**Background**

Makers of plasma ashers for 200 mm wafers need a wafer elevator for the load lock. It is a servo lift that hangs under the chamber's floor and moves the cassette, so that a robot at fixed height can reach every wafer.

**Goals**

- Serve 25 slots at 6.35 mm pitch, with at least 5 mm to spare at each end for teaching.
- Carry 5 kg of platform, cassette and wafers, vented or under vacuum.
- Cover the full travel within 5 s and return to a height within 0.2 mm.
- Hold its height without power, and never drive past its ends.
- Let no lubricant or wear dust reach the wafers. Leak less than 1e-8 Pa m³/s.
- Run 50 cassettes a day. The drive can be inspected with the unit in place.

**Constraints**

- 200 units a year.
- The chamber's floor is 8 mm thick and flat underneath, with a 40 mm bore. Six 5.5 mm holes and, midway between holes, two 4 mm dowels lie on a 62 mm circle. Screws go in from inside the chamber.
- The host's flat platform has four M4 screws and two 3 mm dowels on a 26 mm circle, and must never strike the floor.
- The vacuum side sees 1 bar to 1e-6 mbar and up to 100 °C; the rest sees room air.
- Space under the floor: 350 mm wide, 170 mm deep, 420 mm high, hand-holds included.
- One fitter lifts it into place: 12 kg at most. It also stands on a bench. A 100 N push on the body or a hand-hold does no harm.
- Supply: 48 V DC, 100 W steady. The host's cables end in a 25-pin D-sub and a two-pole plug of 6.35 mm pitch, plugged in from the side with the covers on.
- The maker builds vacuum and motion equipment. It has sheet metal, machining, grinding, welding, printing and electronics assembly, and buys castings, mouldings, extrusions, springs, coatings and catalogue parts.

---

**Which way the load pulls**

Twenty-five slots span 24 × 6.35 = 152.4 mm. I take a stroke of 165 mm, which leaves 6.3 mm at each end for teaching.

The load changes sign. Vented, I allow 5 kg for platform, cassette and wafers (49 N), about 16 N for the moving parts and up to 20 N for a squeezed bellows: 85 N down. Under vacuum, air pushes the moving end of the feedthrough upwards. With an empty platform the drive must then pull down. Both cases need the size of the vacuum seal, so I settle that first.

**Getting 165 mm of motion through the floor**

A shaft sliding through O-rings is short, but each stroke carries π × 20 × 165 = 10,400 mm² of greased, air-wetted surface into the vacuum. A formed bellows moves by perhaps 30% of its length, so it would be 550 mm long in a space of 420. An edge-welded bellows fits: 46 outside, 26 inside, 150 folds, 195 mm free. Each fold moves 1.1 mm. It is 233.5 mm long at home and 68.5 at the top. At the lower overrun it is stretched by 21%.

Its mean diameter of 36 mm gives 1018 mm², so vacuum lifts with 102 N. At home the stretched bellows adds about 6 N. Less the 16 N of weight, that leaves 92 N to pull down.

A long squeezed bellows bows sideways. The PEEK steady bush therefore carries a tube 25 mm across, reaching 64 mm below the flange, on which the closing folds gather. The 20 mm shaft has 0.5 mm a side in the bush and touches it only when pushed.

Flange, foot and shaft are 316L, because they are welded. The bellows is AM350, listed as the similar 17-4PH, for strength in thin rings. The O-ring, 70 × 2.5, lies outside the six M5 screws, so no screw hole leaks. The flange clamps metal to metal. The lift head's face stands 12.5 mm above the flange at home, which is 4.5 mm above an 8 mm floor. The overrun takes 2 mm of that and the bumpers may give 2.5.

**A screw beside the shaft, not under it**

A screw in line below a solid shaft needs 233.5 of bellows, 18 of flange, 14 of foot and 165 of thread: 430 mm before any bearing. Beside the bellows it shares the same height. The price is an offset of 37 mm, or (102 + 6) × 37 = 4.0 N m on the guides. Two 12 mm rods, 80 mm apart with the screw midway, carry long ball bushes. If a bush acts at points 40 mm apart, each point takes 50 N, against a bush rating of 657 N.

A ball screw would run back without power and need a brake. A Tr 12 × 2 thread has a lead angle of 3.3 degrees and holds by friction. It wastes most of the torque: I take an efficiency of 0.27.

The motor gives 0.15 N m at 3000 rpm. Coupled directly, it yields 2π × 0.15 × 0.27 / 0.002 = 127 N. Pulling down takes 92 N plus about 60 N for the nut's spring and its drag, so that fails. A 2:1 toothed belt gives 240 N and 50 mm/s, and lets the motor stand beside the screw.

The nut is two bronze halves, parted by a spring of about 40 N that pushes the carriage up, as the vacuum does. The thread then stays on one flank while indexing under vacuum.

Two angular contact bearings hold the screw at the bottom. The top bearing lets it slide, so nothing binds as it warms. A drip cup under the screw's collar keeps spent grease off the bearings and belt.

**Frame and enclosure**

The rods must stay parallel within about 0.05 mm, which a folded sheet frame won't hold. I bore the rod seats in a base and a top plate, 16 mm thick, and dowel both between side plates of 12.7 mm. These run down as feet, each with two M5 threads underneath for the bench. All are milled 6061-T6. In steel the frame would weigh 9.6 kg instead of 3.3 and take the unit past 12 kg. At 200 a year no mould or casting pattern is worth having, so most pieces are milled, turned or folded, with reach for the cutter and tapped edges instead of moulded bosses.

The cover is 1 mm stainless sheet. Its top has a slot open to the rear, so it slides off forward while the unit hangs.

**Hand-holds that are also outriggers**

Two fixed bars, one reaching forward and one back, would make the unit 232 mm deep. So each post swings on an arm and locks forward, up or back. The arm's square end sits 3 mm deep in a socket, clamped by a knurled cap. A 100 N push at the post's end, 116 mm from the arm's axis, puts 11.6 N m on an 8 mm spindle: 240 MPa at its 7.9 mm section. That calls for 17-4PH.

**Stopping without trusting the firmware**

Three optical forks watch a flag on the carriage: lower limit, home, upper limit. Each limit trips 1 mm beyond the stroke and blocks the drive pulses in that direction by logic on the control board. Urethane bumpers meet the carriage at 2 mm. The encoder's 500 lines give 2000 counts a motor turn, or 0.0005 mm each. Nothing electric rides on the carriage, so no lead flexes. The boards stand behind the cover, and every inner plug is reached from the front.

Motor, encoder, belt, pulleys, bearings, bushes, forks, connectors, seals and fasteners are bought.

**Building it**

1. Build the carriage with bushes, flag, nut and screw, and lower it into the base plate.
2. Fit shim and bearings from below. The shim is picked so that the pair stands 0.05 to 0.1 mm proud and the cap clamps it. Add motor and belt.
3. Drop in the rods; fit the top plate, then the side plates, the left one with the sensors. Run the carriage to both ends before locking the rods.
4. Weld and leak-test the feedthrough, lower it in from above, and add the head.
5. Close the belt guard, then fit carrier, boards and leads, back plate, arms and cover.

**Check against the brief**

- Slots and teaching margin: met, 6.3 mm at each end.
- Load: met on paper with the cassette centred over the shaft. 240 N against 85 N lifting; 180 N after the spring's share, against 92 N pulling down. An off-centre cassette is to be tested.
- Full travel: 165 / 50 = 3.3 s plus ramps; met on paper.
- Return within 0.2 mm: missed if the shaft warms from 20 to 100 °C, as it then grows 255 × 80 × 0.000016 = 0.33 mm. The control must correct for the shaft's temperature, and has no sensor for that yet. At steady heat, to be tested. Vented and loaded, 85 N overcomes the spring and the carriage settles by the 0.05 mm backlash. A stronger spring would add drag.
- Holding without power, and stopping at the ends: to be tested on the first unit, limit logic included.
- Cleanliness: grease and belt stay on the air side, below the wafers. The screw has no shield towards the bellows, and the folds can rub on the PEEK tube inside the vacuum, so this needs an inspection after running.
- Leak rate: to be tested on every feedthrough.
- Duty: to be tested. I estimate a stress range of 520 MPa in the bellows, and its life needs a cycle test.
- Inspection in place: met. With the host's cables unplugged the cover comes off forward; the belt shows over the guard's low front lip, and the screw through the side windows.
- Floor and platform: not yet shown. Over an 8 mm floor, 2.5 mm is left where the carriage meets the bumpers; their give under the load and the drive's 480 N peak must be measured before release, and stiffer ones fitted if it comes near that. Each further millimetre of floor needs a millimetre of hub on the platform.
- Vacuum and 100 °C: the materials suit, as FKM stands about 200 °C and PEEK 250 °C; to be tested.
- Space: met, 310 wide, 146 deep with a post forward, 370.5 high. A post swung back exceeds the depth, so it is stowed forward or up.
- Mass: my first allowance was 8 kg. The modules add up to 3.3 + 1.2 + 1.1 + 0.9 + 1.7 + 0.4 + 0.4 = 9.0 kg, against 12 kg: met on paper, to be weighed.
- Bench: the posts laid level, one each way, widen the stance. Loaded and raised it could still tip, so it carries load only when bolted up.
- 100 N on the body: a push at the feet puts 37 N m on the port. Six screws at 2.4 kN, with a lever of 11.8 mm for the ring of metal inside the seal, hold the joint shut to 170 N m; the four M5 between flange and top plate, tightened alike, hold to about 130 N m. Met on paper once mounted. Standing loose on the bench it would miss: 88 N of weight, 65 mm inside the nearest tipping line, gives way to about 15 N at the top. So four M5 studs hold the feet down, through 6 mm holes in the bench top, with washers and nuts below. They are to come in the box, 60 mm long for a top of up to 40 mm, but studs, washers and nuts aren't in the parts list yet. The unit is held by hand until they are tight. The studs come out before the unit goes under the chamber: they stand 50 mm out of the feet and would make it 420.5 mm high in a space of 420. The worst push is forward, 100 N × 0.37 m = 37 N m. The rear pair, 51 mm behind the front edge, then takes 37 / 0.051 = 730 N, or 26 MPa in each stud. Met on paper with the studs tight.
- 100 N on a hand-hold: the spindle holds, at 240 MPa against a yield of about 725 MPa (H1150); the post's weld is to be proof-loaded.
- Supply: met, 48 V × 1.5 A = 72 W for the motor, and about 75 W with the logic, of 100 W.
- Connectors: met, through the cover's left side: the 25-pin D-sub in the 58 × 17.5 mm part of a stepped opening, and above it the two-pole inlet of 6.35 mm pitch.

design.py (build123d, millimetres) builds the pieces and their assembly, and ends with product, the parts list, where each made piece names the folder of its shop programs. Its other words: bodies: what moves as one, the first standing still; joins: how the copies of a body hold; joints: a tree, each at 0 in the pose drawn; after: joints that move first; holds_by: the pair that keeps a setting, or hand, or load; stops: copies that meet at the end of a range; couples: gears, screws, belts and cables; springs: their two ends; order: each copy with the way it comes from, and how far; show: about six seconds of the product at work; comes_out: pulls right out; part_of: the larger machine; carries: the load of its use; yearly: how many are made in a year; spec: the ratings, loads, sizes and flows of such a product; turn: leaves its place by turning; drives: what moves each axis; tools: tool points with their payload; harnesses: wires and cables with their ends, holds and runs, cut to length. Part 1 of 3:

FILE: design.py
"""Servo wafer elevator for a load-lock asher: a bellows-sealed lift shaft on a belt-driven lead screw."""

import math

from build123d import *


UP, DOWN, FRONT, REAR, LEFT, RIGHT = (0, 0, 1), (0, 0, -1), (0, -1, 0), (0, 1, 0), (-1, 0, 0), (1, 0, 0)
SIDES = (-1, 1)
LOW = (Align.CENTER, Align.CENTER, Align.MIN)
HIGH = (Align.CENTER, Align.CENTER, Align.MAX)

# Metric screws. A _TAP is a blind thread's size and depth; a _RING is a count, a pitch circle and the first angle
PITCH = {2: 0.4, 3: 0.5, 4: 0.7, 5: 0.8, 6: 1.0}
CLEAR = {2: 2.4, 3: 3.4, 4: 4.5, 5: 5.5}
COUNTERBORE = {3: 6.5, 4: 8, 5: 9.5}
CAP_HEAD = {2: (3.8, 1.5), 3: (5.5, 2.5), 4: (7, 3), 5: (8.5, 4)}  # diameter, key
BUTTON_HEAD = {3: (5.7, 1.65, 2), 4: (7.6, 2.2, 2.5)}  # diameter, height, key
COUNTERSUNK_D = 9
WASHER_T = 0.5
LEAD_IN = 0.4
PRESS, BEARING_PRESS = 0.02, 0.01  # interference of a dowel and of a bearing's ring
PILOT_PLAY = 0.05

# Cover; y is counted from its front face
COVER_W, COVER_D, COVER_H, COVER_Z = 150, 110, 340, 30
COVER_TOP = COVER_Z + COVER_H
SHEET, SHEET_R, SEAM = 1, 1, 0.2  # the seams and bend reliefs of the top are left open
SKIRT_R, EAR_R = 3, 1  # free corners of the sides
FRONT_HOLE_D, FRONT_HOLE_X, FRONT_HOLE_Z = 5, -45, (118, 344.5)  # open over the two standoffs that the front rests on
COVER_SCREW_Z, COVER_SCREW_HOLE, COVER_TAP = (75, 355), 3.8, (3, 7)

# Frame
SIDE_T, OUTER_X = 12.7, 72
INNER_X = OUTER_X - SIDE_T
EDGE_X = INNER_X + SIDE_T / 2
FRAME_FRONT, FRAME_TOP = 3, COVER_TOP - SHEET - 0.5
BACK_T = 8
FRAME_REAR = COVER_D - BACK_T
PLATE_T, BASE_Z = 16, 62
BASE_TOP, TOP_Z = BASE_Z + PLATE_T, FRAME_TOP - PLATE_T
BASE_SCREW_Y, BASE_DOWEL_Y = (52, 95), (62, 84)
TOP_SCREW_Y, TOP_DOWEL_Y = (34, 95), (46, 74)
FRAME_SCREWS = [(y, z + PLATE_T / 2) for z, row in ((BASE_Z, BASE_SCREW_Y), (TOP_Z, TOP_SCREW_Y)) for y in row]
FRAME_DOWELS = [(y, z + PLATE_T / 2) for z, row in ((BASE_Z, BASE_DOWEL_Y), (TOP_Z, TOP_DOWEL_Y)) for y in row]
FRAME_SINK, FRAME_TAP, DOWEL_D, DOWEL_L, DOWEL_HOLE_L = 5.5, (5, 10.5), 4, 16, 10
BACK_SCREW_Z, BACK_TAP = (90, 215, 340), (4, 10)
BENCH_Y, BENCH_TAP = (15, 54), (5, 10)  # studs through the bench top hold the feet down
WINDOW_Y, WINDOW_R = (38, 86), 8  # ways to the rods and to the nut's grease nipple
WINDOW_Z = {-1: (185, 280), 1: (100, 325)}

# Swivel arms and posts
ARM, ARM_R, ARM_Y, ARM_Z = 16, 2, 80, 13
POST_X, POST_D, POST_REACH = 129, ARM - 0.2, 116
STUB_H, BLEND_R = 3, 2
POST_SPIGOT_D, POST_SPIGOT_L, POST_TAP, WELD_VENT_D = 8, 3, (4, 11), 3
POST_HEAD_D, POST_HEAD_H, POST_HEAD_R, POST_HEAD_CHAMFER, POST_HEAD_SINK, POST_HEAD_SEAT = 25, 10, 2, 0.5, 6, 1.5
POST_L = POST_REACH - ARM / 2 - STUB_H - POST_HEAD_H + POST_HEAD_SEAT
CAP_D, CAP_L, CAP_NECK_D, CAP_NECK_L, CAP_CHAMFER = 15.5, 18, 13, 1, 1.5
CAP_M, CAP_THREAD_L = 6, 11
ROOT_T, ROOT_L, ROOT_H, ROOT_R, ROOT_SCREW_Y, ROOT_SINK = 8, 41, 24, 4, 14.5, 4.5
SOCKET_H, SOCKET_PLAY = 3, 0.05  # the arm's square end sits in a socket of the root plate: forward, up or back
ROOT_X, ROOT_FACE, PULL = OUTER_X + ROOT_T, ROOT_T + SOCKET_H, SOCKET_H + 0.5
LUG_W, LUG_L, LUG_TIP, LUG_R, LEDGE_Y, LEDGE_H = 10, 5.5, 15, 0.5, 10, 6  # the arm's lug meets a ledge at each end of the swing
ARM_L = POST_X + ARM / 2 - ROOT_X
SPINDLE_D, SPINDLE_HEAD_D, SPINDLE_HEAD_H, SPINDLE_THREAD_L = 8, 11, 2, 10
SPINDLE_SHOULDER, SPINDLE_RECESS_D = ROOT_T + ARM_L - 1, SPINDLE_HEAD_D + 1
SPINDLE_TAIL, TAIL_SEAT = 8, 9  # the tail bears in the side plate when a post is pushed
SWING, ARM_TURNS = 180, (-90, 0)

# Lift axis
STROKE, OVERRUN, LIMIT = 165, 2, 1
SQUASH = 2.5  # room for the bumpers to give, beyond the overrun
SLOTS, SLOT_PITCH = 25, 6.35  # 200 mm cassette, SEMI E1
FIRST_SLOT = (STROKE + (SLOTS - 1) * SLOT_PITCH) / 2  # the lift that brings the lowest slot to the robot
LIFT_Y, SCREW_Y, ROD_X = 50, 87, 40
ROD_D, ROD_SEAT, ROD_TAP = 12, 8, (5, 10)  # h6 shafting, a sliding fit in H7 seats
ROD_Z, ROD_L = BASE_TOP - ROD_SEAT, 292
ROD_TOP_SEAT, ROD_LOCK_Z = ROD_Z + ROD_L + 0.5 - TOP_Z, 5
BUSH_D, BUSH_L, BUSH_SPAN, BUSH_GROOVE_D, BUSH_GROOVE_W, CIRCLIP_T = 21, 57, 46, 20, 1.3, 1.2  # LM12LUU, a push fit in H7 seats
BUMPER_D, BUMPER_H, BUMPER_SEAT, BUMPER_TAP = 12, 10, 3, (3, 9)
BUMPERS = [(side * 31, 66) for side in SIDES]

# Carriage
CARRIAGE_Z = BASE_TOP + BUMPER_H + OVERRUN
CIRCLIP_PLAY = 0.1  # lets the circlips enter on the shortest bush
CARRIAGE_H = BUSH_SPAN - 2 * (BUSH_GROOVE_W + CIRCLIP_PLAY)
CARRIAGE_TOP = CARRIAGE_Z + CARRIAGE_H
CARRIAGE_W, CARRIAGE_D, CARRIAGE_R, CARRIAGE_FILLET, NOSE_H = 108, 28, 5, 7.5, 15
CHEEK_X, CHEEK_Y, CHEEK_LEAN = 36, 58, 25
CHEEK_ROOT_X = CHEEK_X + (SCREW_Y - CARRIAGE_D / 2 - CHEEK_Y) * math.tan(math.radians(CHEEK_LEAN))
GREASE_TAP, GREASE_FROM_EDGE, GREASE_WAY_D, GREASE_WAY_L = (6, 7.5), 7, 4, 38  # from the right cheek into the room between the nut halves
GREASE_OUT = (math.cos(math.radians(CHEEK_LEAN)), -math.sin(math.radians(CHEEK_LEAN)), 0)
GREASE_AT = (CHEEK_X - GREASE_FROM_EDGE * GREASE_OUT[1], CHEEK_Y - SCREW_Y + GREASE_FROM_EDGE * GREASE_OUT[0], CARRIAGE_H / 2)
NIPPLE_THREAD_L, NIPPLE_AF, NIPPLE_HEXAGON_H, NIPPLE_HEAD_D = 5.5, 7, 3, 6.5  # DIN 71412 A
STOP_Z = CARRIAGE_TOP + STROKE + OVERRUN + BUMPER_H
STOP_L, STOP_M, STOP_STUD, TOMMY_D = TOP_Z - STOP_Z, 5, 6.5, 4

# Lead screw with its sprung nut and bearings
SCREW_D, LEAD, FLANK, CREST_GAP, BACKLASH = 12, 2, 15, 0.25, 0.05  # Tr 12 x 2, ISO 2904
SCREW_PITCH_D, NUT_BORE_D = SCREW_D - LEAD / 2, SCREW_D - LEAD
SCREW_ROOT_D, NUT_ROOT_D = NUT_BORE_D - 2 * CREST_GAP, SCREW_D + 2 * CREST_GAP
SCREW_NECK_D, SCREW_COLLAR_H, SCREW_RELIEF, UNDERCUT_D, UNDERCUT_W = 9.3, 2, 3, 9.6, 1
WINDING_SLOT_W, WINDING_SLOT_H, WINDING_HOLE_D = 1.4, 2, 9  # a 1.2 x 8 screwdriver, ISO 2380, winds the lift when it is jammed or has no power
NUT_D, NUT_BODY, NUT_FLANGE_D, NUT_FLANGE_W, NUT_FLANGE_T, NUT_HOLE_D, NUT_HOLE_X, NUT_GAP = 20, 14, 38, 24, 5, 4.3, 14.5, 0.5
NUT_TIMING = (CARRIAGE_H + NUT_GAP - BACKLASH) / 2 % LEAD  # the groove passes the flange's hole here, so the halves bear on opposite flanks
NUT_TAP, SHOULDER_TAP, SHOULDER_D, SHOULDER_L, SHOULDER_HEAD_H, SHOULDER_THREAD_L = (4, 9), (3, 9), 4, 6, 3, 7
SPRING_D, SPRING_WIRE, SPRING_COILS, SPRING_FREE = 18, 1.6, 4, 26.5
SPRING_Z = CARRIAGE_Z - NUT_GAP + NUT_BODY
SPRING_L = CARRIAGE_TOP - NUT_BODY - SPRING_Z
THRUST_BEARING, TOP_BEARING = (10, 22, 6), (8, 16, 5)  # 7900 and 688: bore, outside, width; the pair sits on a ground m5 journal and in H7
THRUST_BALL, THRUST_BALLS, RING_CORNER, RING_SEAL_T = 3.175, 11, 0.3, 0.5
END_FLOAT, TOP_RELIEF = 0.3, (14, 5.5)  # the upper journal slides in its bearing
NIP = 0.1  # the pair stands proud of its seat, so that the cap clamps the outer rings
SHIM = (16, 21.8, 0.3)  # DIN 988; pair and seat are measured, and 0.3 to 0.8 is picked for a nip of 0.05 to 0.1
THRUST_Z = BASE_Z - NIP
THRUST_TOP = THRUST_Z + 2 * THRUST_BEARING[2]
THRUST_SEAT, SCREW_WAY_D = THRUST_TOP + SHIM[2] - BASE_Z, 15
CUP_D, CUP_H, CUP_HUB_H, CUP_WALL = 20, 6, 4, 1
TROUGH = (40, 24, 7)  # takes what the drip cup spills, and the shoulder screws' heads in an overrun
TROUGH_H = SHOULDER_L + SHOULDER_HEAD_H + SQUASH - BUMPER_H
COLLAR_Z = THRUST_TOP + CUP_HUB_H
THREAD_Z = (COLLAR_Z + SCREW_COLLAR_H + SCREW_RELIEF, 310)
SPACER_BORE, SPACER_D, SPACER_H = THRUST_BEARING[0] + 0.1, 13.5, 2
LOCK_NUT_D, LOCK_NUT_H, LOCK_NUT_PITCH = 18, 5.5, 0.75
LOCK_THREAD_Z = THRUST_Z - 0.5
BEARING_CAP_W, BEARING_CAP_D, BEARING_CAP_T, BEARING_CAP_TAP, BEARING_SHOULDER_D = 40, 28, 4, (3, 8), 19.5
BEARING_CAP_SCREWS = [(x, y) for x in (-15.5, 15.5) for y in (-8, 8)]

# Motor, encoder and toothed belt
MOTOR_D, MOTOR_L, MOTOR_BOSS_D, MOTOR_BOSS_H, MOTOR_RING, MOTOR_TAP = 40, 71, 15, 2, (4, 30, 45), (3, 6)
MOTOR_SHAFT_D, MOTOR_SHAFT_L, MOTOR_TAIL_D, MOTOR_TAIL_L, MOTOR_TAB_H = 6, 26, 4, 11, 6
MOTOR_TABS = [(side * 8.5, -15) for side in SIDES]  # minus and plus, 2.8 x 0.5 to DIN 46244
VOLTS, MOTOR_AMPS, MOTOR_NM, MOTOR_RPM = 48, 1.5, 0.15, 3000
MOTOR_FLOOR, TENSION = 5, 1
MOTOR_Z = BASE_Z + MOTOR_FLOOR
ENCODER_D, ENCODER_H, ENCODER_RING, ENCODER_TAP, ENCODER_LINES = 28, 16, (2, 22.5, 0), (2, 5), 500
ENCODER_Z = MOTOR_Z + MOTOR_L
ENCODER_SOCKET, ENCODER_SOCKET_X, ENCODER_SOCKET_WALL = (4.7, 12, 4.5), -4.5, 0.6  # JST PH 5 in its cap, away from the motor's tabs
BELT_PITCH, BELT_TEETH, BELT_W, BELT_BACK, BELT_LAND, BELT_ANGLE = 3, 80, 9, 0.8, 0.38, -60
BELT_TOOTH = [(0.35, 1.15), (0.65, 0.94), (0.88, 0.55), (1.0, 0)]  # half a tooth: along the belt, below the land
SCREW_TEETH, MOTOR_TEETH = 40, 20
SCREW_PITCH_R, MOTOR_PITCH_R = (teeth * BELT_PITCH / (2 * math.pi) for teeth in (SCREW_TEETH, MOTOR_TEETH))
BELT_FREE = BELT_PITCH * (BELT_TEETH - (SCREW_TEETH + MOTOR_TEETH) / 2)
BELT_CENTRES = (BELT_FREE + math.sqrt(BELT_FREE**2 - 8 * (SCREW_PITCH_R - MOTOR_PITCH_R) ** 2)) / 4
BELT_SLANT = math.asin((SCREW_PITCH_R - MOTOR_PITCH_R) / BELT_CENTRES)
BELT_RUN = BELT_CENTRES * math.cos(BELT_SLANT)
MOTOR_X = BELT_CENTRES * math.cos(math.radians(BELT_ANGLE))
MOTOR_Y = SCREW_Y + BELT_CENTRES * math.sin(math.radians(BELT_ANGLE))
PULLEY_HUB_L, PULLEY_FLANGE_T, PULLEY_FACE, PULLEY_SEAT_D, FLAT = 7.5, 1.2, 10.3, 8, 0.5
SCREW_SEAT_D, SCREW_JOURNAL_D, SCREW_TIP_D = PULLEY_SEAT_D - 0.02, THRUST_BEARING[0] + BEARING_PRESS, TOP_BEARING[0] - 0.01
PULLEY_L = PULLEY_HUB_L + 2 * PULLEY_FLANGE_T + PULLEY_FACE
MOTOR_PULLEY_Z = BASE_Z - 1
BELT_Z = MOTOR_PULLEY_Z - (PULLEY_L + PULLEY_HUB_L) / 2
SCREW_Z = MOTOR_PULLEY_Z - PULLEY_HUB_L - PULLEY_L
DRIVE_EFFICIENCY = 0.95 * 0.27  # belt, thread
THRUST = round(2000 * math.pi * MOTOR_NM * SCREW_TEETH / MOTOR_TEETH * DRIVE_EFFICIENCY / LEAD, -1)
SPEED = MOTOR_RPM / 60 * MOTOR_TEETH / SCREW_TEETH * LEAD

# Belt guard
GUARD_DROP, GUARD_GAP, GUARD_FRONT, GUARD_LIP, GUARD_TAP = 30, 0.5, 2, 10, (4, 10)
GUARD_Z = BASE_Z - GUARD_DROP - SHEET
GUARD_POSTS = [(-50, 12), (8, 12), (-50, 73), (50, 73)]

# Port flange: six vented screws from within the chamber clamp it metal to metal under the floor, on two dowels. The O-ring lies outside them
# and carries no load. Recess and threads are those of a KF40 flat-wall port, which takes the leak tester's tube
PORT_Z = COVER_TOP + 0.5
KF_RECESS_D, KF_RECESS_H, KF_PCD, KF_TAP = 41.2, 2.5, 62, (5, 6.5)
KF_RING, PORT_DOWEL_RING, PORT_DOWEL = (6, KF_PCD, 30), (2, KF_PCD, 0), (4, 6)
SEAL_D, SEAL_CORD, SEAL_GROOVE_W, SEAL_GROOVE_H = 70, 2.5, 3.3, 1.9  # squeezed by 24%
FLANGE_D, FLANGE_T, FLANGE_L, FLANGE_RING, FLANGE_TAP = 82, 11, 18, (4, 60, 45), (5, 6.5)
FLANGE_Z, FLANGE_FLOOR = PORT_Z - FLANGE_L, PORT_Z - FLANGE_T - TOP_Z

# Lift head: it stands up through the chamber's floor, and the host's cassette platform sits on its face with four screws and two dowels
FLOOR_T = 8  # a flat platform always clears such a floor; for each mm more, it needs 1 mm of hub of the head's diameter
HEAD_D, HEAD_H, HEAD_SEAT, HEAD_SINK, HEAD_PCD = 34, 14, 2.5, 5.2, 26
HEAD_TOP = PORT_Z + FLOOR_T + OVERRUN + SQUASH
HEAD_Z = HEAD_TOP - HEAD_H
PLATFORM_RING, PLATFORM_TAP, PLATFORM_DOWEL_RING, PLATFORM_DOWEL_D = (4, HEAD_PCD, 45), (4, 10), (2, HEAD_PCD, 0), 3
TANG_W, TANG_H, TANG_SLOT_H, TANG_PLAY = 10, 3, 5, 0.05  # keys the head to the shaft; the welding jig sets it in line with the flange's dowel holes
WELL_D, WELL_H = 38, HEAD_H - FLOOR_T

# Vacuum feedthrough
STEADY_D, STEADY_L, STEADY_LAND, STEADY_SEAT, STEADY_PRESS, STEADY_PLAY, STEADY_VENT = 28, 7, 5, 10.5, 0.08, 1, (4, 5.5)
RETAINER_D, RETAINER_GROOVE_W, RETAINER_T, RETAINER_WALL = 29.4, 1.3, 1.14, 2.4  # spiral ring in a groove to DIN 472
STEADY_Z = PORT_Z - WELL_H - STEADY_SEAT
BELLOWS_OD, BELLOWS_ID, BELLOWS_PLY, BELLOWS_FOLDS, BELLOWS_FREE = 46, 26, 0.12, 150, 195  # 1.1 of stroke a fold
BELLOWS_WAY_D, BELLOWS_ROOM_D = BELLOWS_OD + 2, BELLOWS_OD + 4
WELD_LIP, WELD_GROOVE_W, WELD_GROOVE_D = 0.5, 1.5, 42  # the lip is thin enough to melt with the end ring
FOOT_H, FOOT_PILOT_D, FOOT_PILOT_H, FOOT_RING, FOOT_TAP = 14, 20, 3, (3, 32, 30), (4, 6.5)
FOOT_Z = CARRIAGE_Z + NOSE_H
BELLOWS_Z = FOOT_Z + FOOT_H
BELLOWS_L = FLANGE_Z - BELLOWS_Z
LINER_D, LINER_BORE, LINER_NOSE_D, LINER_NOSE_L = BELLOWS_ID - 1, 22, 23.5, 4  # the steady bush's tube, inside the folds
LINER_L = STEADY_Z - BELLOWS_Z - STROKE - OVERRUN - SQUASH
SHAFT_D, SHAFT_SPIGOT_D, SHAFT_SPIGOT_L, SHAFT_TAP = 20, 12, 12, (5, 11)
VENT_RING = (3, SHAFT_D, 30)
SHAFT_L = HEAD_Z + TANG_SLOT_H - BELLOWS_Z

# Flag and optical forks: lower limit, home, upper limit
FLAG_X, FLAG_Z, FLAG_H = (-48.5, -26.5), FOOT_Z + 3, 24
FLAG_SCREW_X, FLAG_SCREW_Z, FLAG_TAP = -31, (6, 18), (3, 7)
FORK_Y = CHEEK_Y - SHEET / 2
FORKS = [(FLAG_Z - LIMIT, -1), (FLAG_Z + FLAG_H, 1), (FLAG_Z + FLAG_H + STROKE + LIMIT, 1)]  # beam, way of the bracket
FORK_L, FORK_W, FORK_H, FORK_BASE, FORK_BODY, FORK_GAP, FORK_HOLES = 25, 6.4, 11, 3, 12.4, 3.2, 19
BRACKET_W, BRACKET_T, BRACKET_END, BRACKET_SCREW_AT = 26, 6, 4, 11
BRACKET_SHIFT, BRACKET_SINK, BRACKET_SINK_W = 2, 6, 8  # each fork is set from outside, in slots of the left side plate
BRACKET_SCREWS = [(FORK_Y + end * FORK_HOLES / 2, z + way * BRACKET_SCREW_AT) for z, way in FORKS for end in SIDES]

# Boards on their carrier
BOARD_T, BOARD_R, BOARD_HOLE, COVER_STANDOFF_L, CLINCH_D, CLINCH_L = 1.6, 2, 3.2, 15, 4.2, 6
BOARD_FRONT = SHEET + COVER_STANDOFF_L
BOARD_REAR = BOARD_FRONT + BOARD_T
CARRIER_T, CARRIER_REAR = 2, BOARD_REAR + CLINCH_L
CONTROL_X, CONTROL_Z = (-66, 12), (83, 350)
DRIVER_X, DRIVER_Z, DRIVER_MARGIN = (18, 68), (200, 330), 5
COVER_POSTS = [(FRONT_HOLE_X, z) for z in FRONT_HOLE_Z]
CONTROL_POST_X, CONTROL_POST_Z = 6, (156, 231)
CONTROL_POSTS = [(FRONT_HOLE_X, z) for z in CONTROL_POST_Z] + [(CONTROL_POST_X, z) for z in (*FRONT_HOLE_Z, CONTROL_POST_Z[1])]
DRIVER_POSTS = [(x - side * DRIVER_MARGIN, z - end * DRIVER_MARGIN) for side, x in zip(SIDES, DRIVER_X) for end, z in zip(SIDES, DRIVER_Z)]
CARRIER_X, CARRIER_EAR_X, CARRIER_EAR_H, CARRIER_STEP_Z, CARRIER_TOP = (-51, 14), 71.5, 14, 180, 351
CARRIER_SCREW_Z = {-1: (171, 338), 1: (188, 338)}
CARRIER_FOOT_SCREWS, CARRIER_HOLE, CARRIER_TAP = [(-36, 10), (-6, 10)], 5, (4, 8)
CONNECTOR_BAY_Y, CONNECTOR_BAY_Z, CUT_BACK_R = 35, (80, 161), 3.5
CUT_BACK_Z = {-1: CONNECTOR_BAY_Z[0], 1: CARRIER_STEP_Z - 5}

# Connectors: D-sub 25 to IEC 60807-3, a two-pole inlet, and side-entry JST PH and VH headers on the boards' front faces
DSUB_Z, DSUB_L, DSUB_H, DSUB_POSTS, DSUB_PITCH, DSUB_ROWS, DSUB_SETBACK = 112, 53, 12.5, 47.04, 2.77, 2.84, 9.12
INLET_Z, INLET_L, INLET_H, INLET_PITCH, INLET_SETBACK = 150, 14, 9, 6.35, 9
PLUG_ROOM = 2.5
SWITCH_Z, SWITCH_L, SWITCH_H = 318, 12, 7
SIGNAL_PITCH, POWER_PITCH, POWER_PIN_HOLE = 2, 3.96, 1.7
PLUG_L = {SIGNAL_PITCH: 10, POWER_PITCH: 20}  # header with plug
PLUG_HEEL = 1.5  # from a header's pins to its back
FORK_PLUG_X, FORK_PLUGS = -24, {"lower": (240, 3), "home": (253, 4), "upper": (267, 5)}  # height and poles; three sizes, so that no two can be swapped
LINK_X, SIGNAL_LINK_Z, POWER_LINK_Z = (-14, 20), 282, 302
ENCODER_PLUG, MOTOR_PLUG = (-4, 176), (sum(DRIVER_X) / 2, DRIVER_Z[0])

# The wires of each plug from pin 1 on: net, colour, amperes. Like plugs at both ends of a lead have like pins
POWER_WIRES = [("+48V", "red", MOTOR_AMPS), ("GND", "black", MOTOR_AMPS)]
MOTOR_WIRES = [("OUT1", "black", MOTOR_AMPS), ("OUT2", "red", MOTOR_AMPS)]
LINK_WIRES = [  # the grounds flank the analogue line, and share in the motor's return
    ("RISE", "yellow", 0.001), ("SINK", "orange", 0.001), ("RUN", "white", 0.001),
    ("GND", "black", 0.3), ("CURRENT", "violet", 0.001), ("GND", "black", 0.3)]
ENCODER_WIRES = [("GND", "black", 0.05), ("INDEX_IN", "violet", 0.002), ("A_IN", "blue", 0.002), ("+5V", "orange", 0.05), ("B_IN", "yellow", 0.002)]
FORK_WIRES = {fork: [("+5V", "brown", 0.025), (f"{fork.upper()}_IN", "black", 0.001), ("GND", "blue", 0.025)] for fork in FORK_PLUGS}

# The ways of the leads
FORK_LEAD_D, ENCODER_LEAD_D = 2.8, 2.6
LEAD_NOTCH_X, LEAD_NOTCH_Z = -44, (240, 266)  # open to the left, so that board and carrier come off past the forks' leads
NOTCH_MARGIN, NOTCH_PITCH = 2, 7  # the carrier's notch is so much larger than the board's; from lead to lead
FORK_MOUNTS, ENCODER_MOUNT = [(38, 166), (31, 220), (31, 268)], (30, 188)  # the tie mounts' screws: y and z on the left side plate; x and z on the carrier
MOUNT_L, MOUNT_W, MOUNT_H, MOUNT_FLOOR, MOUNT_BRIDGE_AT, MOUNT_TAP = 16, 8, 4.5, 1.5, 8, (3, 7)


def seats(points, out):
    """Places on a face, with z along its outward direction."""
    return [Plane(origin=point, z_dir=out).location for point in points]


def circle_of(pattern, z, x=0, y=0):
    count, across, start = pattern
    turns = [math.radians(start + 360 * k / count) for k in range(count)]
    return [(x + across / 2 * math.cos(turn), y + across / 2 * math.sin(turn), z) for turn in turns]


def drill(points, out, d, depth):
    with Locations(*seats(points, out)):
        Cylinder(d / 2, depth, align=HIGH, mode=Mode.SUBTRACT)


def tap(points, out, m, depth):
    """Blind threads, with the core hole three pitches deeper."""
    drill(points, out, m, depth)
    drill(points, out, m - PITCH[m], depth + 3 * PITCH[m])


def lead_in(points, out, d, size=LEAD_IN):
    """Chamfers the mouths of holes."""
    with Locations(*seats(points, out)):
        Cone(d / 2, d / 2 + size, size, align=HIGH, mode=Mode.SUBTRACT)


def fitting_bore(points, out, d, depth):
    """Reamed or bored seats, with their lead-in."""
    drill(points, out, d, depth)
    lead_in(points, out, d)


def block(x, y, z, mode=Mode.ADD):
    with Locations((sum(x) / 2, sum(y) / 2, sum(z) / 2)):
        Box(abs(x[1] - x[0]), abs(y[1] - y[0]), abs(z[1] - z[0]), mode=mode)


def patch(u, v, radius=0, mode=Mode.ADD):
    """A rectangle in a sketch, between two pairs of coordinates."""
    with Locations((sum(u) / 2, sum(v) / 2)):
        if radius:
            RectangleRounded(abs(u[1] - u[0]), abs(v[1] - v[0]), radius, mode=mode)
        else:
            Rectangle(abs(u[1] - u[0]), abs(v[1] - v[0]), mode=mode)


def corners(sketch, points):
    return [sketch.vertices().sort_by_distance((*point, 0))[0] for point in points]


def half_section(*points):
    """The section of a turned piece, from (diameter, z) pairs."""
    with BuildSketch(Plane.XZ) as section:
        Polygon(*[(d / 2, z) for d, z in points], align=None)
    return section.sketch


def ring(bore, outside, height):
    with BuildPart() as part:
        Cylinder(outside / 2, height, align=LOW)
        Hole(bore / 2)
    return part.part


# ---------------------------------------------------------------- cover and frame


def port_slot():
    with BuildSketch() as slot:  # open to the rear, so that the cover slides off forward
        SlotCenterPoint((0, COVER_D), (0, LIFT_Y), FLANGE_D + 2)
    return slot.sketch


def left_openings():
    with BuildSketch() as openings:  # stepped cut-out at the connectors and window at the switch
        with Locations((BOARD_REAR + DSUB_H / 2, DSUB_Z - COVER_Z)):
            RectangleRounded(DSUB_H + 2 * PLUG_ROOM, DSUB_L + 2 * PLUG_ROOM, 1)
        patch((BOARD_REAR - PLUG_ROOM, BOARD_REAR + INLET_H + PLUG_ROOM), (DSUB_Z - COVER_Z, INLET_Z + INLET_L / 2 + PLUG_ROOM - COVER_Z), 1)
        with Locations((BOARD_FRONT - SWITCH_H / 2, SWITCH_Z - COVER_Z)):
            RectangleRounded(SWITCH_H + 2, SWITCH_L + 4, 1)
    return openings.sketch


def make_cover():
    half, bend = COVER_W / 2, SHEET_R + SHEET
    with BuildPart() as cover:
        with BuildSketch() as wrap:  # front and sides
            patch((-half, half), (0, COVER_D))
            fillet(wrap.vertices().group_by(Axis.Y)[0], bend)
            patch((SHEET - half, half - SHEET), (SHEET, COVER_D), mode=Mode.SUBTRACT)
            fillet(corners(wrap, [(side * (half - SHEET), SHEET) for side in SIDES]), SHEET_R)
        extrude(amount=COVER_H)
        block((-half, half), (0, bend), (COVER_H - bend, COVER_H), Mode.SUBTRACT)
        fillet(cover.edges().filter_by(Axis.X).group_by(Axis.Z)[0].group_by(Axis.Y)[-1], SKIRT_R)
        fillet(cover.edges().filter_by(Axis.X).group_by(Axis.Z)[-1].group_by(Axis.Y)[0], EAR_R)
        with BuildSketch(Plane.YZ) as lid:  # the top folds back from the front, between the sides
            patch((0, COVER_D), (COVER_H - 2 * bend, COVER_H))
            fillet(corners(lid, [(0, COVER_H)]), bend)
            patch((SHEET, COVER_D), (COVER_H - 2 * bend, COVER_H - SHEET), mode=Mode.SUBTRACT)
            fillet(corners(lid, [(SHEET, COVER_H - SHEET)]), SHEET_R)
        extrude(amount=half - bend, both=True)
        block((SHEET + SEAM - half, half - SHEET - SEAM), (bend, COVER_D), (COVER_H - SHEET, COVER_H))
        extrude(Plane.XY.offset(COVER_H) * port_slot(), -SHEET, mode=Mode.SUBTRACT)
        extrude(Plane.YZ.offset(-half) * left_openings(), SHEET, mode=Mode.SUBTRACT)
        drill([(x, 0, z - COVER_Z) for x, z in COVER_POSTS], FRONT, FRONT_HOLE_D, SHEET)
        for side in SIDES:
            drill([(side * half, COVER_D - BACK_T / 2, z - COVER_Z) for z in COVER_SCREW_Z], (side, 0, 0), COVER_SCREW_HOLE, SHEET)
    return cover.part


def setting_slots(width):
    with BuildSketch() as slots, Locations(*BRACKET_SCREWS):
        SlotCenterToCenter(2 * BRACKET_SHIFT, width, rotation=90)
    return slots.sketch


def side_plate(side):
    """Its inner face lies on x = 0; y and z are the frame's."""
    outer, out, inward = side * SIDE_T, (side, 0, 0), (-side, 0, 0)
    with BuildPart() as plate:
        with BuildSketch(Plane.YZ):
            patch((FRAME_FRONT, FRAME_REAR), (0, FRAME_TOP))
            patch((-10, CARRIER_REAR), (CUT_BACK_Z[side], FRAME_TOP + 10), CUT_BACK_R, Mode.SUBTRACT)  # seat of the board carrier
            patch(WINDOW_Y, WINDOW_Z[side], WINDOW_R, Mode.SUBTRACT)
            if side < 0:
                patch((-10, CONNECTOR_BAY_Y), CONNECTOR_BAY_Z, CUT_BACK_R, Mode.SUBTRACT)
        extrude(amount=outer)
        screws = [(outer, y, z) for y, z in FRAME_SCREWS]
        drill(screws, out, CLEAR[5], SIDE_T)
        drill(screws, out, COUNTERBORE[5], FRAME_SINK)
        fitting_bore([(0, y, z) for y, z in FRAME_DOWELS], inward, DOWEL_D, DOWEL_HOLE_L)
        drill([(outer, ARM_Y + way * ROOT_SCREW_Y, ARM_Z) for way in SIDES], out, 4, SIDE_T)  # M4 through
        fitting_bore([(outer, ARM_Y, ARM_Z)], out, SPINDLE_D, TAIL_SEAT)
        tap([(outer / 2, y, 0) for y in BENCH_Y], DOWN, *BENCH_TAP)
        tap([(outer / 2, FRAME_REAR, z) for z in BACK_SCREW_Z], REAR, *BACK_TAP)
        tap([(outer / 2, CARRIER_REAR, z) for z in CARRIER_SCREW_Z[side]], FRONT, *CARRIER_TAP)
        if side < 0:
            for width, depth in ((CLEAR[3], SIDE_T), (BRACKET_SINK_W, BRACKET_SINK)):
                extrude(Plane.YZ.offset(outer) * setting_slots(width), depth, mode=Mode.SUBTRACT)
            tap([(0, y, z) for y, z in FORK_MOUNTS], inward, *MOUNT_TAP)
    return plate.part


def make_left_side_plate():
    return side_plate(-1)


def make_right_side_plate():
    return side_plate(1)


def end_plate(screw_y, dowel_y):
    """The blank of base and top plate, with the threads and dowel holes that take the side plates."""
    block((-INNER_X, INNER_X), (FRAME_FRONT, FRAME_REAR), (0, PLATE_T))
    for side in SIDES:
        tap([(side * INNER_X, y, PLATE_T / 2) for y in screw_y], (side, 0, 0), *FRAME_TAP)
        fitting_bore([(side * INNER_X, y, PLATE_T / 2) for y in dowel_y], (side, 0, 0), DOWEL_D - PRESS, DOWEL_HOLE_L)


def motor_corner():
    room = MOTOR_D / 2 + 2 * TENSION
    with BuildSketch() as corner:
        patch((MOTOR_X - room, MOTOR_X + 2 * room), (MOTOR_Y - 2 * room, MOTOR_Y + room), 16)
    return corner.sketch


def motor_slots():
    with BuildSketch() as slots:  # the motor slides along the belt to tension it
        with Locations((MOTOR_X, MOTOR_Y)):
            SlotCenterToCenter(2 * TENSION, MOTOR_BOSS_D + 0.2, rotation=BELT_ANGLE)
        with Locations(*circle_of(MOTOR_RING, 0, MOTOR_X, MOTOR_Y)):
            SlotCenterToCenter(2 * TENSION, CLEAR[3], rotation=BELT_ANGLE)
    return slots.sketch


def trough():
    with BuildSketch() as outline, Locations((0, SCREW_Y)):
        RectangleRounded(*TROUGH)
    return outline.sketch


def make_base_plate():
    with BuildPart() as plate:
        end_plate(BASE_SCREW_Y, BASE_DOWEL_Y)
        fitting_bore([(0, SCREW_Y, 0)], DOWN, THRUST_BEARING[1], THRUST_SEAT)
        drill([(0, SCREW_Y, 0)], DOWN, SCREW_WAY_D, PLATE_T)
        extrude(Pos(0, 0, PLATE_T) * trough(), -TROUGH_H, mode=Mode.SUBTRACT)
        tap([(x, SCREW_Y + y, 0) for x, y in BEARING_CAP_SCREWS], DOWN, *BEARING_CAP_TAP)
        rods = [(side * ROD_X, SCREW_Y, PLATE_T) for side in SIDES]
        fitting_bore(rods, UP, ROD_D, ROD_SEAT)
        drill(rods, UP, CLEAR[5], PLATE_T)
        extrude(Pos(0, 0, MOTOR_FLOOR) * motor_corner(), PLATE_T, mode=Mode.SUBTRACT)
        extrude(motor_slots(), MOTOR_FLOOR, mode=Mode.SUBTRACT)
        drill(circle_of(FOOT_RING, 0, y=LIFT_Y), DOWN, COUNTERBORE[5], PLATE_T)  # ways to the bellows foot's screws
        tap([(x, y, PLATE_T) for x, y in BUMPERS], UP, *BUMPER_TAP)
        tap([(x, y, PLATE_T) for x, y in CARRIER_FOOT_SCREWS], UP, *CARRIER_TAP)
        tap([(x, y, 0) for x, y in GUARD_POSTS], DOWN, *GUARD_TAP)
    return plate.part


def make_top_plate():
    with BuildPart() as plate:
        end_plate(TOP_SCREW_Y, TOP_DOWEL_Y)
        fitting_bore([(0, LIFT_Y, PLATE_T)], UP, FLANGE_D, PLATE_T - FLANGE_FLOOR)  # centres the port flange
        drill([(0, LIFT_Y, PLATE_T)], UP, BELLOWS_WAY_D, PLATE_T)
        drill(circle_of(FLANGE_RING, 0, y=LIFT_Y), DOWN, CLEAR[5], FLANGE_FLOOR)
        drill([(x, y, 0) for x, y in BUMPERS], DOWN, STOP_M, FLANGE_FLOOR)  # M5 through
        fitting_bore([(0, SCREW_Y, 0)], DOWN, TOP_BEARING[1] - BEARING_PRESS, TOP_BEARING[2])
        drill([(0, SCREW_Y, 0)], DOWN, *TOP_RELIEF)  # clears the inner ring
        fitting_bore([(side * ROD_X, SCREW_Y, 0) for side in SIDES], DOWN, ROD_D, ROD_TOP_SEAT)
        drill([(side * ROD_X, FRAME_REAR, ROD_LOCK_Z) for side in SIDES], REAR, 4, FRAME_REAR - SCREW_Y)  # M4 into the rods' seats
    return plate.part


def make_back_plate():
    half = COVER_W / 2 - SHEET
    with BuildPart() as plate:
        block((-half, half), (0, BACK_T), (0, FRAME_TOP - BASE_Z))
        with Locations(*seats([(side * EDGE_X, BACK_T, z - BASE_Z) for side in SIDES for z in BACK_SCREW_Z], REAR)):
            CounterSinkHole(CLEAR[4] / 2, COUNTERSUNK_D / 2, BACK_T, 90)
        for side in SIDES:
            tap([(side * half, BACK_T / 2, z - BASE_Z) for z in COVER_SCREW_Z], (side, 0, 0), *COVER_TAP)
    return plate.part


def make_belt_guard():
    high = BASE_Z - GUARD_GAP - GUARD_Z
    with BuildPart() as guard:
        with BuildSketch(Plane.YZ) as section:
            patch((GUARD_FRONT, COVER_D), (0, high))
            fillet(section.vertices().group_by(Axis.Y)[0], SHEET_R + SHEET)
            patch((GUARD_FRONT + SHEET, COVER_D - SHEET), (SHEET, 2 * high), SHEET_R, Mode.SUBTRACT)
            patch((0, LIFT_Y), (GUARD_LIP, high), mode=Mode.SUBTRACT)
        extrude(amount=INNER_X - GUARD_GAP, both=True)
        drill([(x, y, 0) for x, y in GUARD_POSTS], DOWN, CLEAR[4], SHEET)
        drill([(0, SCREW_Y, 0)], DOWN, WINDING_HOLE_D, SHEET)  # way to the lead screw's slot, too small for a finger
    return guard.part


# ---------------------------------------------------------------- arms and posts


def socket():
    with BuildSketch() as outline:
        RectangleRounded(ARM, ARM, ARM_R)
        offset(amount=SOCKET_PLAY)
    return outline.sketch


def ledges():
    with BuildSketch() as outlines:
        for way in SIDES:
            patch((way * LEDGE_Y, way * LUG_TIP), (-ROOT_H / 2, -LUG_W / 2), LUG_R)
    return outlines.sketch


def make_root_plate():
    face, screws = Plane.YZ.offset(ROOT_FACE), [(ROOT_FACE, way * ROOT_SCREW_Y, 0) for way in SIDES]
    with BuildPart() as plate:
        with BuildSketch(Plane.YZ):
            RectangleRounded(ROOT_L, ROOT_H, ROOT_R)
        extrude(amount=ROOT_FACE)
        extrude(face * socket(), -SOCKET_H, mode=Mode.SUBTRACT)
        chamfer(plate.faces().sort_by(Axis.X)[-1].inner_wires()[0].edges(), LEAD_IN)
        extrude(face * ledges(), LEDGE_H)
        drill([(0, 0, 0)], LEFT, SPINDLE_RECESS_D, SPINDLE_HEAD_H)
        fitting_bore([(SPINDLE_HEAD_H, 0, 0)], LEFT, SPINDLE_D, ROOT_T)
        drill(screws, RIGHT, CLEAR[4], ROOT_FACE)
        drill(screws, RIGHT, COUNTERBORE[4], ROOT_SINK)
    return plate.part


def make_arm_spindle():
    tail, press, run = SPINDLE_D - 0.03, SPINDLE_D + 0.04, SPINDLE_D - 0.1
    neck, end = CAP_M - 1.5, SPINDLE_SHOULDER + SPINDLE_THREAD_L
    with BuildPart() as spindle:
        revolve(half_section(
            (0, -SPINDLE_TAIL), (tail - 2 * LEAD_IN, -SPINDLE_TAIL), (tail, LEAD_IN - SPINDLE_TAIL), (tail, 0.1),
            (SPINDLE_HEAD_D, 0.1), (SPINDLE_HEAD_D, SPINDLE_HEAD_H), (press, SPINDLE_HEAD_H), (press, ROOT_T - 0.5),
            (run, ROOT_T), (run, SPINDLE_SHOULDER - LEAD_IN), (run - 2 * LEAD_IN, SPINDLE_SHOULDER), (neck, SPINDLE_SHOULDER),
            (neck, SPINDLE_SHOULDER + 2), (CAP_M, SPINDLE_SHOULDER + 2), (CAP_M, end - 0.75), (neck, end), (0, end)), Axis.Z)
    return spindle.part


def lug():
    with BuildSketch() as outline:
        patch((PULL, PULL + LUG_L), (-LUG_W / 2, LUG_W / 2), LUG_R)
    return outline.sketch


def make_arm():
    half, post_x, run_out = ARM / 2, ARM_L - ARM / 2, ARM_L - ARM - BLEND_R
    with BuildPart() as sweep_out:
        Cylinder(2 * ARM_R, 2 * ARM_R, align=LOW)
        Torus(2 * ARM_R, ARM_R, mode=Mode.SUBTRACT)
    with BuildPart() as stub:  # blends the post into the bar
        Cylinder(half + BLEND_R, 1, align=HIGH)
        Cylinder(POST_D / 2, STUB_H, align=LOW)
        fillet(stub.edges().filter_by(GeomType.CIRCLE).group_by(SortBy.RADIUS)[0].sort_by(Axis.Z)[0], BLEND_R)
        block((-half - BLEND_R, half), (-half, half), (-STUB_H, STUB_H), Mode.INTERSECT)
    with BuildPart() as arm:
        block((0, ARM_L), (-half, half), (-half, half))
        fillet(arm.edges().filter_by(Axis.X), ARM_R)
        block((run_out, ARM_L), (-half, half), (0, half))  # the upper edges' rounding runs out under the post
        with Locations(*[(run_out, side * (half + ARM_R), half - ARM_R) for side in SIDES]):
            add(sweep_out.part, mode=Mode.SUBTRACT)
        with Locations((post_x, 0, half)):
            add(stub.part)
        extrude(lug(), LUG_TIP)
        drill([(post_x, 0, half + STUB_H)], UP, POST_SPIGOT_D, POST_SPIGOT_L + 0.5)
        drill([(post_x, 0, half + STUB_H)], UP, WELD_VENT_D, half + STUB_H)
        fitting_bore([(0, 0, 0)], LEFT, SPINDLE_D, ARM_L)
    return arm.part


def make_post():
    spigot = POST_SPIGOT_D - 0.05
    with BuildPart() as post:
        revolve(half_section(
            (0, -POST_SPIGOT_L), (spigot - 2 * LEAD_IN, -POST_SPIGOT_L), (spigot, LEAD_IN - POST_SPIGOT_L), (spigot, 0),
            (POST_D, 0), (POST_D, POST_L - LEAD_IN), (POST_D - 2 * LEAD_IN, POST_L), (0, POST_L)), Axis.Z)
        tap([(0, 0, POST_L)], UP, *POST_TAP)
    return post.part


def make_post_head():
    with BuildPart() as head:
        Cylinder(POST_HEAD_D / 2, POST_HEAD_H, align=LOW)
        fillet(head.edges().sort_by(Axis.Z)[-1], POST_HEAD_R)
        chamfer(head.edges().sort_by(Axis.Z)[0], POST_HEAD_CHAMFER)
        drill([(0, 0, POST_HEAD_H)], UP, COUNTERBORE[4], POST_HEAD_SINK)
        lead_in([(0, 0, POST_HEAD_H)], UP, COUNTERBORE[4], POST_HEAD_CHAMFER)
        drill([(0, 0, 0)], DOWN, CLEAR[4], POST_HEAD_H)
        drill([(0, 0, 0)], DOWN, ARM, POST_HEAD_SEAT)  # centres it on the post
    return head.part


def make_arm_cap():
    """A knurled thumb nut that clamps the arm in its socket; backed off, it lets the arm be pulled out and swung."""
    with BuildPart() as cap:
        revolve(half_section(
            (0, 0), (CAP_NECK_D, 0), (CAP_NECK_D, CAP_NECK_L), (CAP_D - 2 * LEAD_IN, CAP_NECK_L), (CAP_D, CAP_NECK_L + LEAD_IN),
            (CAP_D, CAP_L - CAP_CHAMFER), (CAP_D - 2 * CAP_CHAMFER, CAP_L), (0, CAP_L)), Axis.Z)
        tap([(0, 0, 0)], DOWN, CAP_M, CAP_THREAD_L)
    return cap.part


# ---------------------------------------------------------------- guides, carriage and screw


def make_guide_rod():
    with BuildPart() as rod:
        Cylinder(ROD_D / 2, ROD_L, align=LOW)
        chamfer(rod.edges().filter_by(GeomType.CIRCLE), LEAD_IN)
        tap([(0, 0, 0)], DOWN, *ROD_TAP)
    return rod.part

def make_carriage():
    """The lead screw's axis is its z axis; the nose in front carries the bellows foot."""
    nose_y, nose_r, cheek_y, front = LIFT_Y - SCREW_Y, BELLOWS_OD / 2, CHEEK_Y - SCREW_Y, -CARRIAGE_D / 2
    with BuildPart() as carriage:
        with BuildSketch() as plan:
            RectangleRounded(CARRIAGE_W, CARRIAGE_D, CARRIAGE_R)
            Polygon((-CHEEK_X, cheek_y), (CHEEK_X, cheek_y), (CHEEK_ROOT_X, front), (-CHEEK_ROOT_X, front), align=None)
            patch((-nose_r, nose_r), (nose_y, 0))
            with Locations((0, nose_y)):
                Circle(nose_r)
            fillet(corners(plan, [(side * x, y) for side in SIDES for x, y in ((CHEEK_ROOT_X, front), (nose_r, cheek_y))]), CARRIAGE_FILLET)
        extrude(amount=CARRIAGE_H)
        with BuildSketch(Plane.XY.offset(NOSE_H)):  # room for the bellows
            patch((-CHEEK_X, CHEEK_X), (nose_y - BELLOWS_OD, cheek_y))
            with Locations((0, nose_y)):
                Circle(BELLOWS_ROOM_D / 2)
        extrude(amount=CARRIAGE_H, mode=Mode.SUBTRACT)
        fitting_bore([(side * ROD_X, 0, CARRIAGE_H) for side in SIDES], UP, BUSH_D, CARRIAGE_H)
        fitting_bore([(0, 0, CARRIAGE_H)], UP, NUT_D, CARRIAGE_H)
        lead_in([(0, 0, 0)], DOWN, NUT_D)
        tap([GREASE_AT], GREASE_OUT, *GREASE_TAP)
        drill([GREASE_AT], GREASE_OUT, GREASE_WAY_D, GREASE_WAY_L)
        tap([(side * NUT_HOLE_X, 0, CARRIAGE_H) for side in SIDES], UP, *NUT_TAP)
        tap([(side * NUT_HOLE_X, 0, 0) for side in SIDES], DOWN, *SHOULDER_TAP)
        fitting_bore([(0, nose_y, NOSE_H)], UP, FOOT_PILOT_D, NOSE_H)
        drill(circle_of(FOOT_RING, 0, y=nose_y), DOWN, CLEAR[4], NOSE_H)
        tap([(FLAG_SCREW_X, cheek_y, FLAG_Z + z - CARRIAGE_Z) for z in FLAG_SCREW_Z], FRONT, *FLAG_TAP)
    return carriage.part


def groove_width(d, male):
    """Of the trapezoidal thread at that diameter; the backlash comes off the screw."""
    taper = (d - SCREW_PITCH_D) * math.tan(math.radians(FLANK))
    return LEAD / 2 + (BACKLASH + taper if male else -taper)


def thread_grooves(male, timing, start, stop):
    """The turns of the trapezoidal groove from start to stop along z; one passes +x at the height timing."""
    inner, outer = ((d / 2, groove_width(d, male) / 2) for d in (SCREW_ROOT_D, NUT_ROOT_D))
    with BuildPart() as turn:
        with BuildLine():
            Helix(LEAD, LEAD, SCREW_PITCH_D / 2)
        with BuildSketch(Plane.XZ):
            Polygon((inner[0], -inner[1]), (outer[0], -outer[1]), outer, inner, align=None)
        sweep(is_frenet=True)
    first, last = math.floor((start - timing) / LEAD - 0.5), math.ceil((stop - timing) / LEAD + 0.5)
    return [Pos(0, 0, timing + k * LEAD) * turn.part for k in range(first, last)]


def screw_timing():
    """Where the screw's groove passes its flat, as it stands in the nut."""
    return (CARRIAGE_Z - NUT_GAP + NUT_TIMING + (BACKLASH + LEAD) / 2 + LEAD * SCREW_TURN / 360 - SCREW_Z) % LEAD


def make_lead_screw():
    seat, journal, tip = SCREW_SEAT_D, THRUST_BEARING[0], SCREW_TIP_D
    collar, shoulder = COLLAR_Z - SCREW_Z, TOP_Z - END_FLOAT - SCREW_Z
    start, stop = (z - SCREW_Z for z in THREAD_Z)
    end, run_out = shoulder + TOP_BEARING[2], (SCREW_D - SCREW_NECK_D) / 2
    grooves = thread_grooves(True, screw_timing(), start, stop)
    with BuildPart() as screw:
        revolve(half_section((0, start), (SCREW_D, start), (SCREW_D, stop - run_out), (SCREW_NECK_D, stop), (0, stop)), Axis.Z)
        add(grooves, mode=Mode.SUBTRACT)
        revolve(half_section(  # pulley seat, journal and collar
            (0, 0), (seat - 2 * LEAD_IN, 0), (seat, LEAD_IN), (seat, PULLEY_L), (journal - 1, PULLEY_L), (journal, PULLEY_L + 0.5),
            (journal, LOCK_THREAD_Z - SCREW_Z), (SCREW_JOURNAL_D, THRUST_Z - SCREW_Z), (SCREW_JOURNAL_D, collar - UNDERCUT_W),
            (UNDERCUT_D, collar - UNDERCUT_W), (UNDERCUT_D, collar), (SCREW_D, collar),
            (SCREW_D, collar + SCREW_COLLAR_H), (SCREW_NECK_D, collar + SCREW_COLLAR_H), (SCREW_NECK_D, start), (0, start)), Axis.Z)
        revolve(half_section(  # neck and top journal
            (0, stop), (SCREW_NECK_D, stop), (SCREW_NECK_D, shoulder), (tip, shoulder), (tip, end - LEAD_IN), (tip - 2 * LEAD_IN, end), (0, end)), Axis.Z)
        block((PULLEY_SEAT_D / 2 - FLAT, SCREW_D), (-SCREW_D, SCREW_D), (0, PULLEY_HUB_L), Mode.SUBTRACT)  # for the pulley's set screw
        Box(WINDING_SLOT_W, SCREW_D, WINDING_SLOT_H, align=LOW, mode=Mode.SUBTRACT)
    return screw.part


def make_nut_half():
    """The upper half is screwed to the carriage; the lower floats on two shoulder screws, and a spring parts them."""
    grooves = thread_grooves(False, NUT_TIMING, -NUT_FLANGE_T, NUT_BODY)
    with BuildPart() as nut:
        with BuildSketch():
            Circle(NUT_FLANGE_D / 2)
            Rectangle(2 * NUT_FLANGE_D, NUT_FLANGE_W, mode=Mode.INTERSECT)
        extrude(amount=-NUT_FLANGE_T)
        Cylinder((NUT_D - 0.1) / 2, NUT_BODY, align=LOW)
        chamfer(nut.edges().sort_by(Axis.Z)[-1], LEAD_IN)
        Hole(NUT_BORE_D / 2)
        add(grooves, mode=Mode.SUBTRACT)
        drill([(side * NUT_HOLE_X, 0, 0) for side in SIDES], UP, NUT_HOLE_D, NUT_FLANGE_T)
    return nut.part


def make_nut_spring():
    return ring(SPRING_D - 2 * SPRING_WIRE, SPRING_D, SPRING_L)


def make_bearing_spacer():
    return ring(SPACER_BORE, SPACER_D, SPACER_H)


def make_drip_cup():
    """Clamped under the screw's collar, it roofs the way through the base plate and keeps spent grease off bearings and belt."""
    under, inside = CUP_HUB_H - CUP_WALL, CUP_D - 2 * CUP_WALL
    with BuildPart() as cup:
        revolve(half_section(
            (SPACER_BORE, 0), (SPACER_D, 0), (SPACER_D, under), (CUP_D, under), (CUP_D, CUP_H), (inside, CUP_H), (inside, CUP_HUB_H),
            (SPACER_BORE, CUP_HUB_H)), Axis.Z)
    return cup.part


def make_bearing_cap():
    with BuildPart() as cap:
        with BuildSketch():
            RectangleRounded(BEARING_CAP_W, BEARING_CAP_D, 4)
        extrude(amount=BEARING_CAP_T)
        Hole(BEARING_SHOULDER_D / 2)
        drill([(x, y, 0) for x, y in BEARING_CAP_SCREWS], DOWN, CLEAR[3], BEARING_CAP_T)
    return cap.part


def make_stop_post():
    neck, end = STOP_M - 1.2, STOP_L + STOP_STUD
    with BuildPart() as post:
        revolve(half_section(
            (0, 0), (BUMPER_D, 0), (BUMPER_D, STOP_L), (neck, STOP_L), (neck, STOP_L + 1.6), (STOP_M, STOP_L + 1.6),
            (STOP_M, end - 0.6), (neck, end), (0, end)), Axis.Z)
        tap([(0, 0, 0)], DOWN, *BUMPER_TAP)
        drill([(0, -BUMPER_D / 2, STOP_L / 2)], FRONT, TOMMY_D, BUMPER_D)  # for a tommy bar
    return post.part
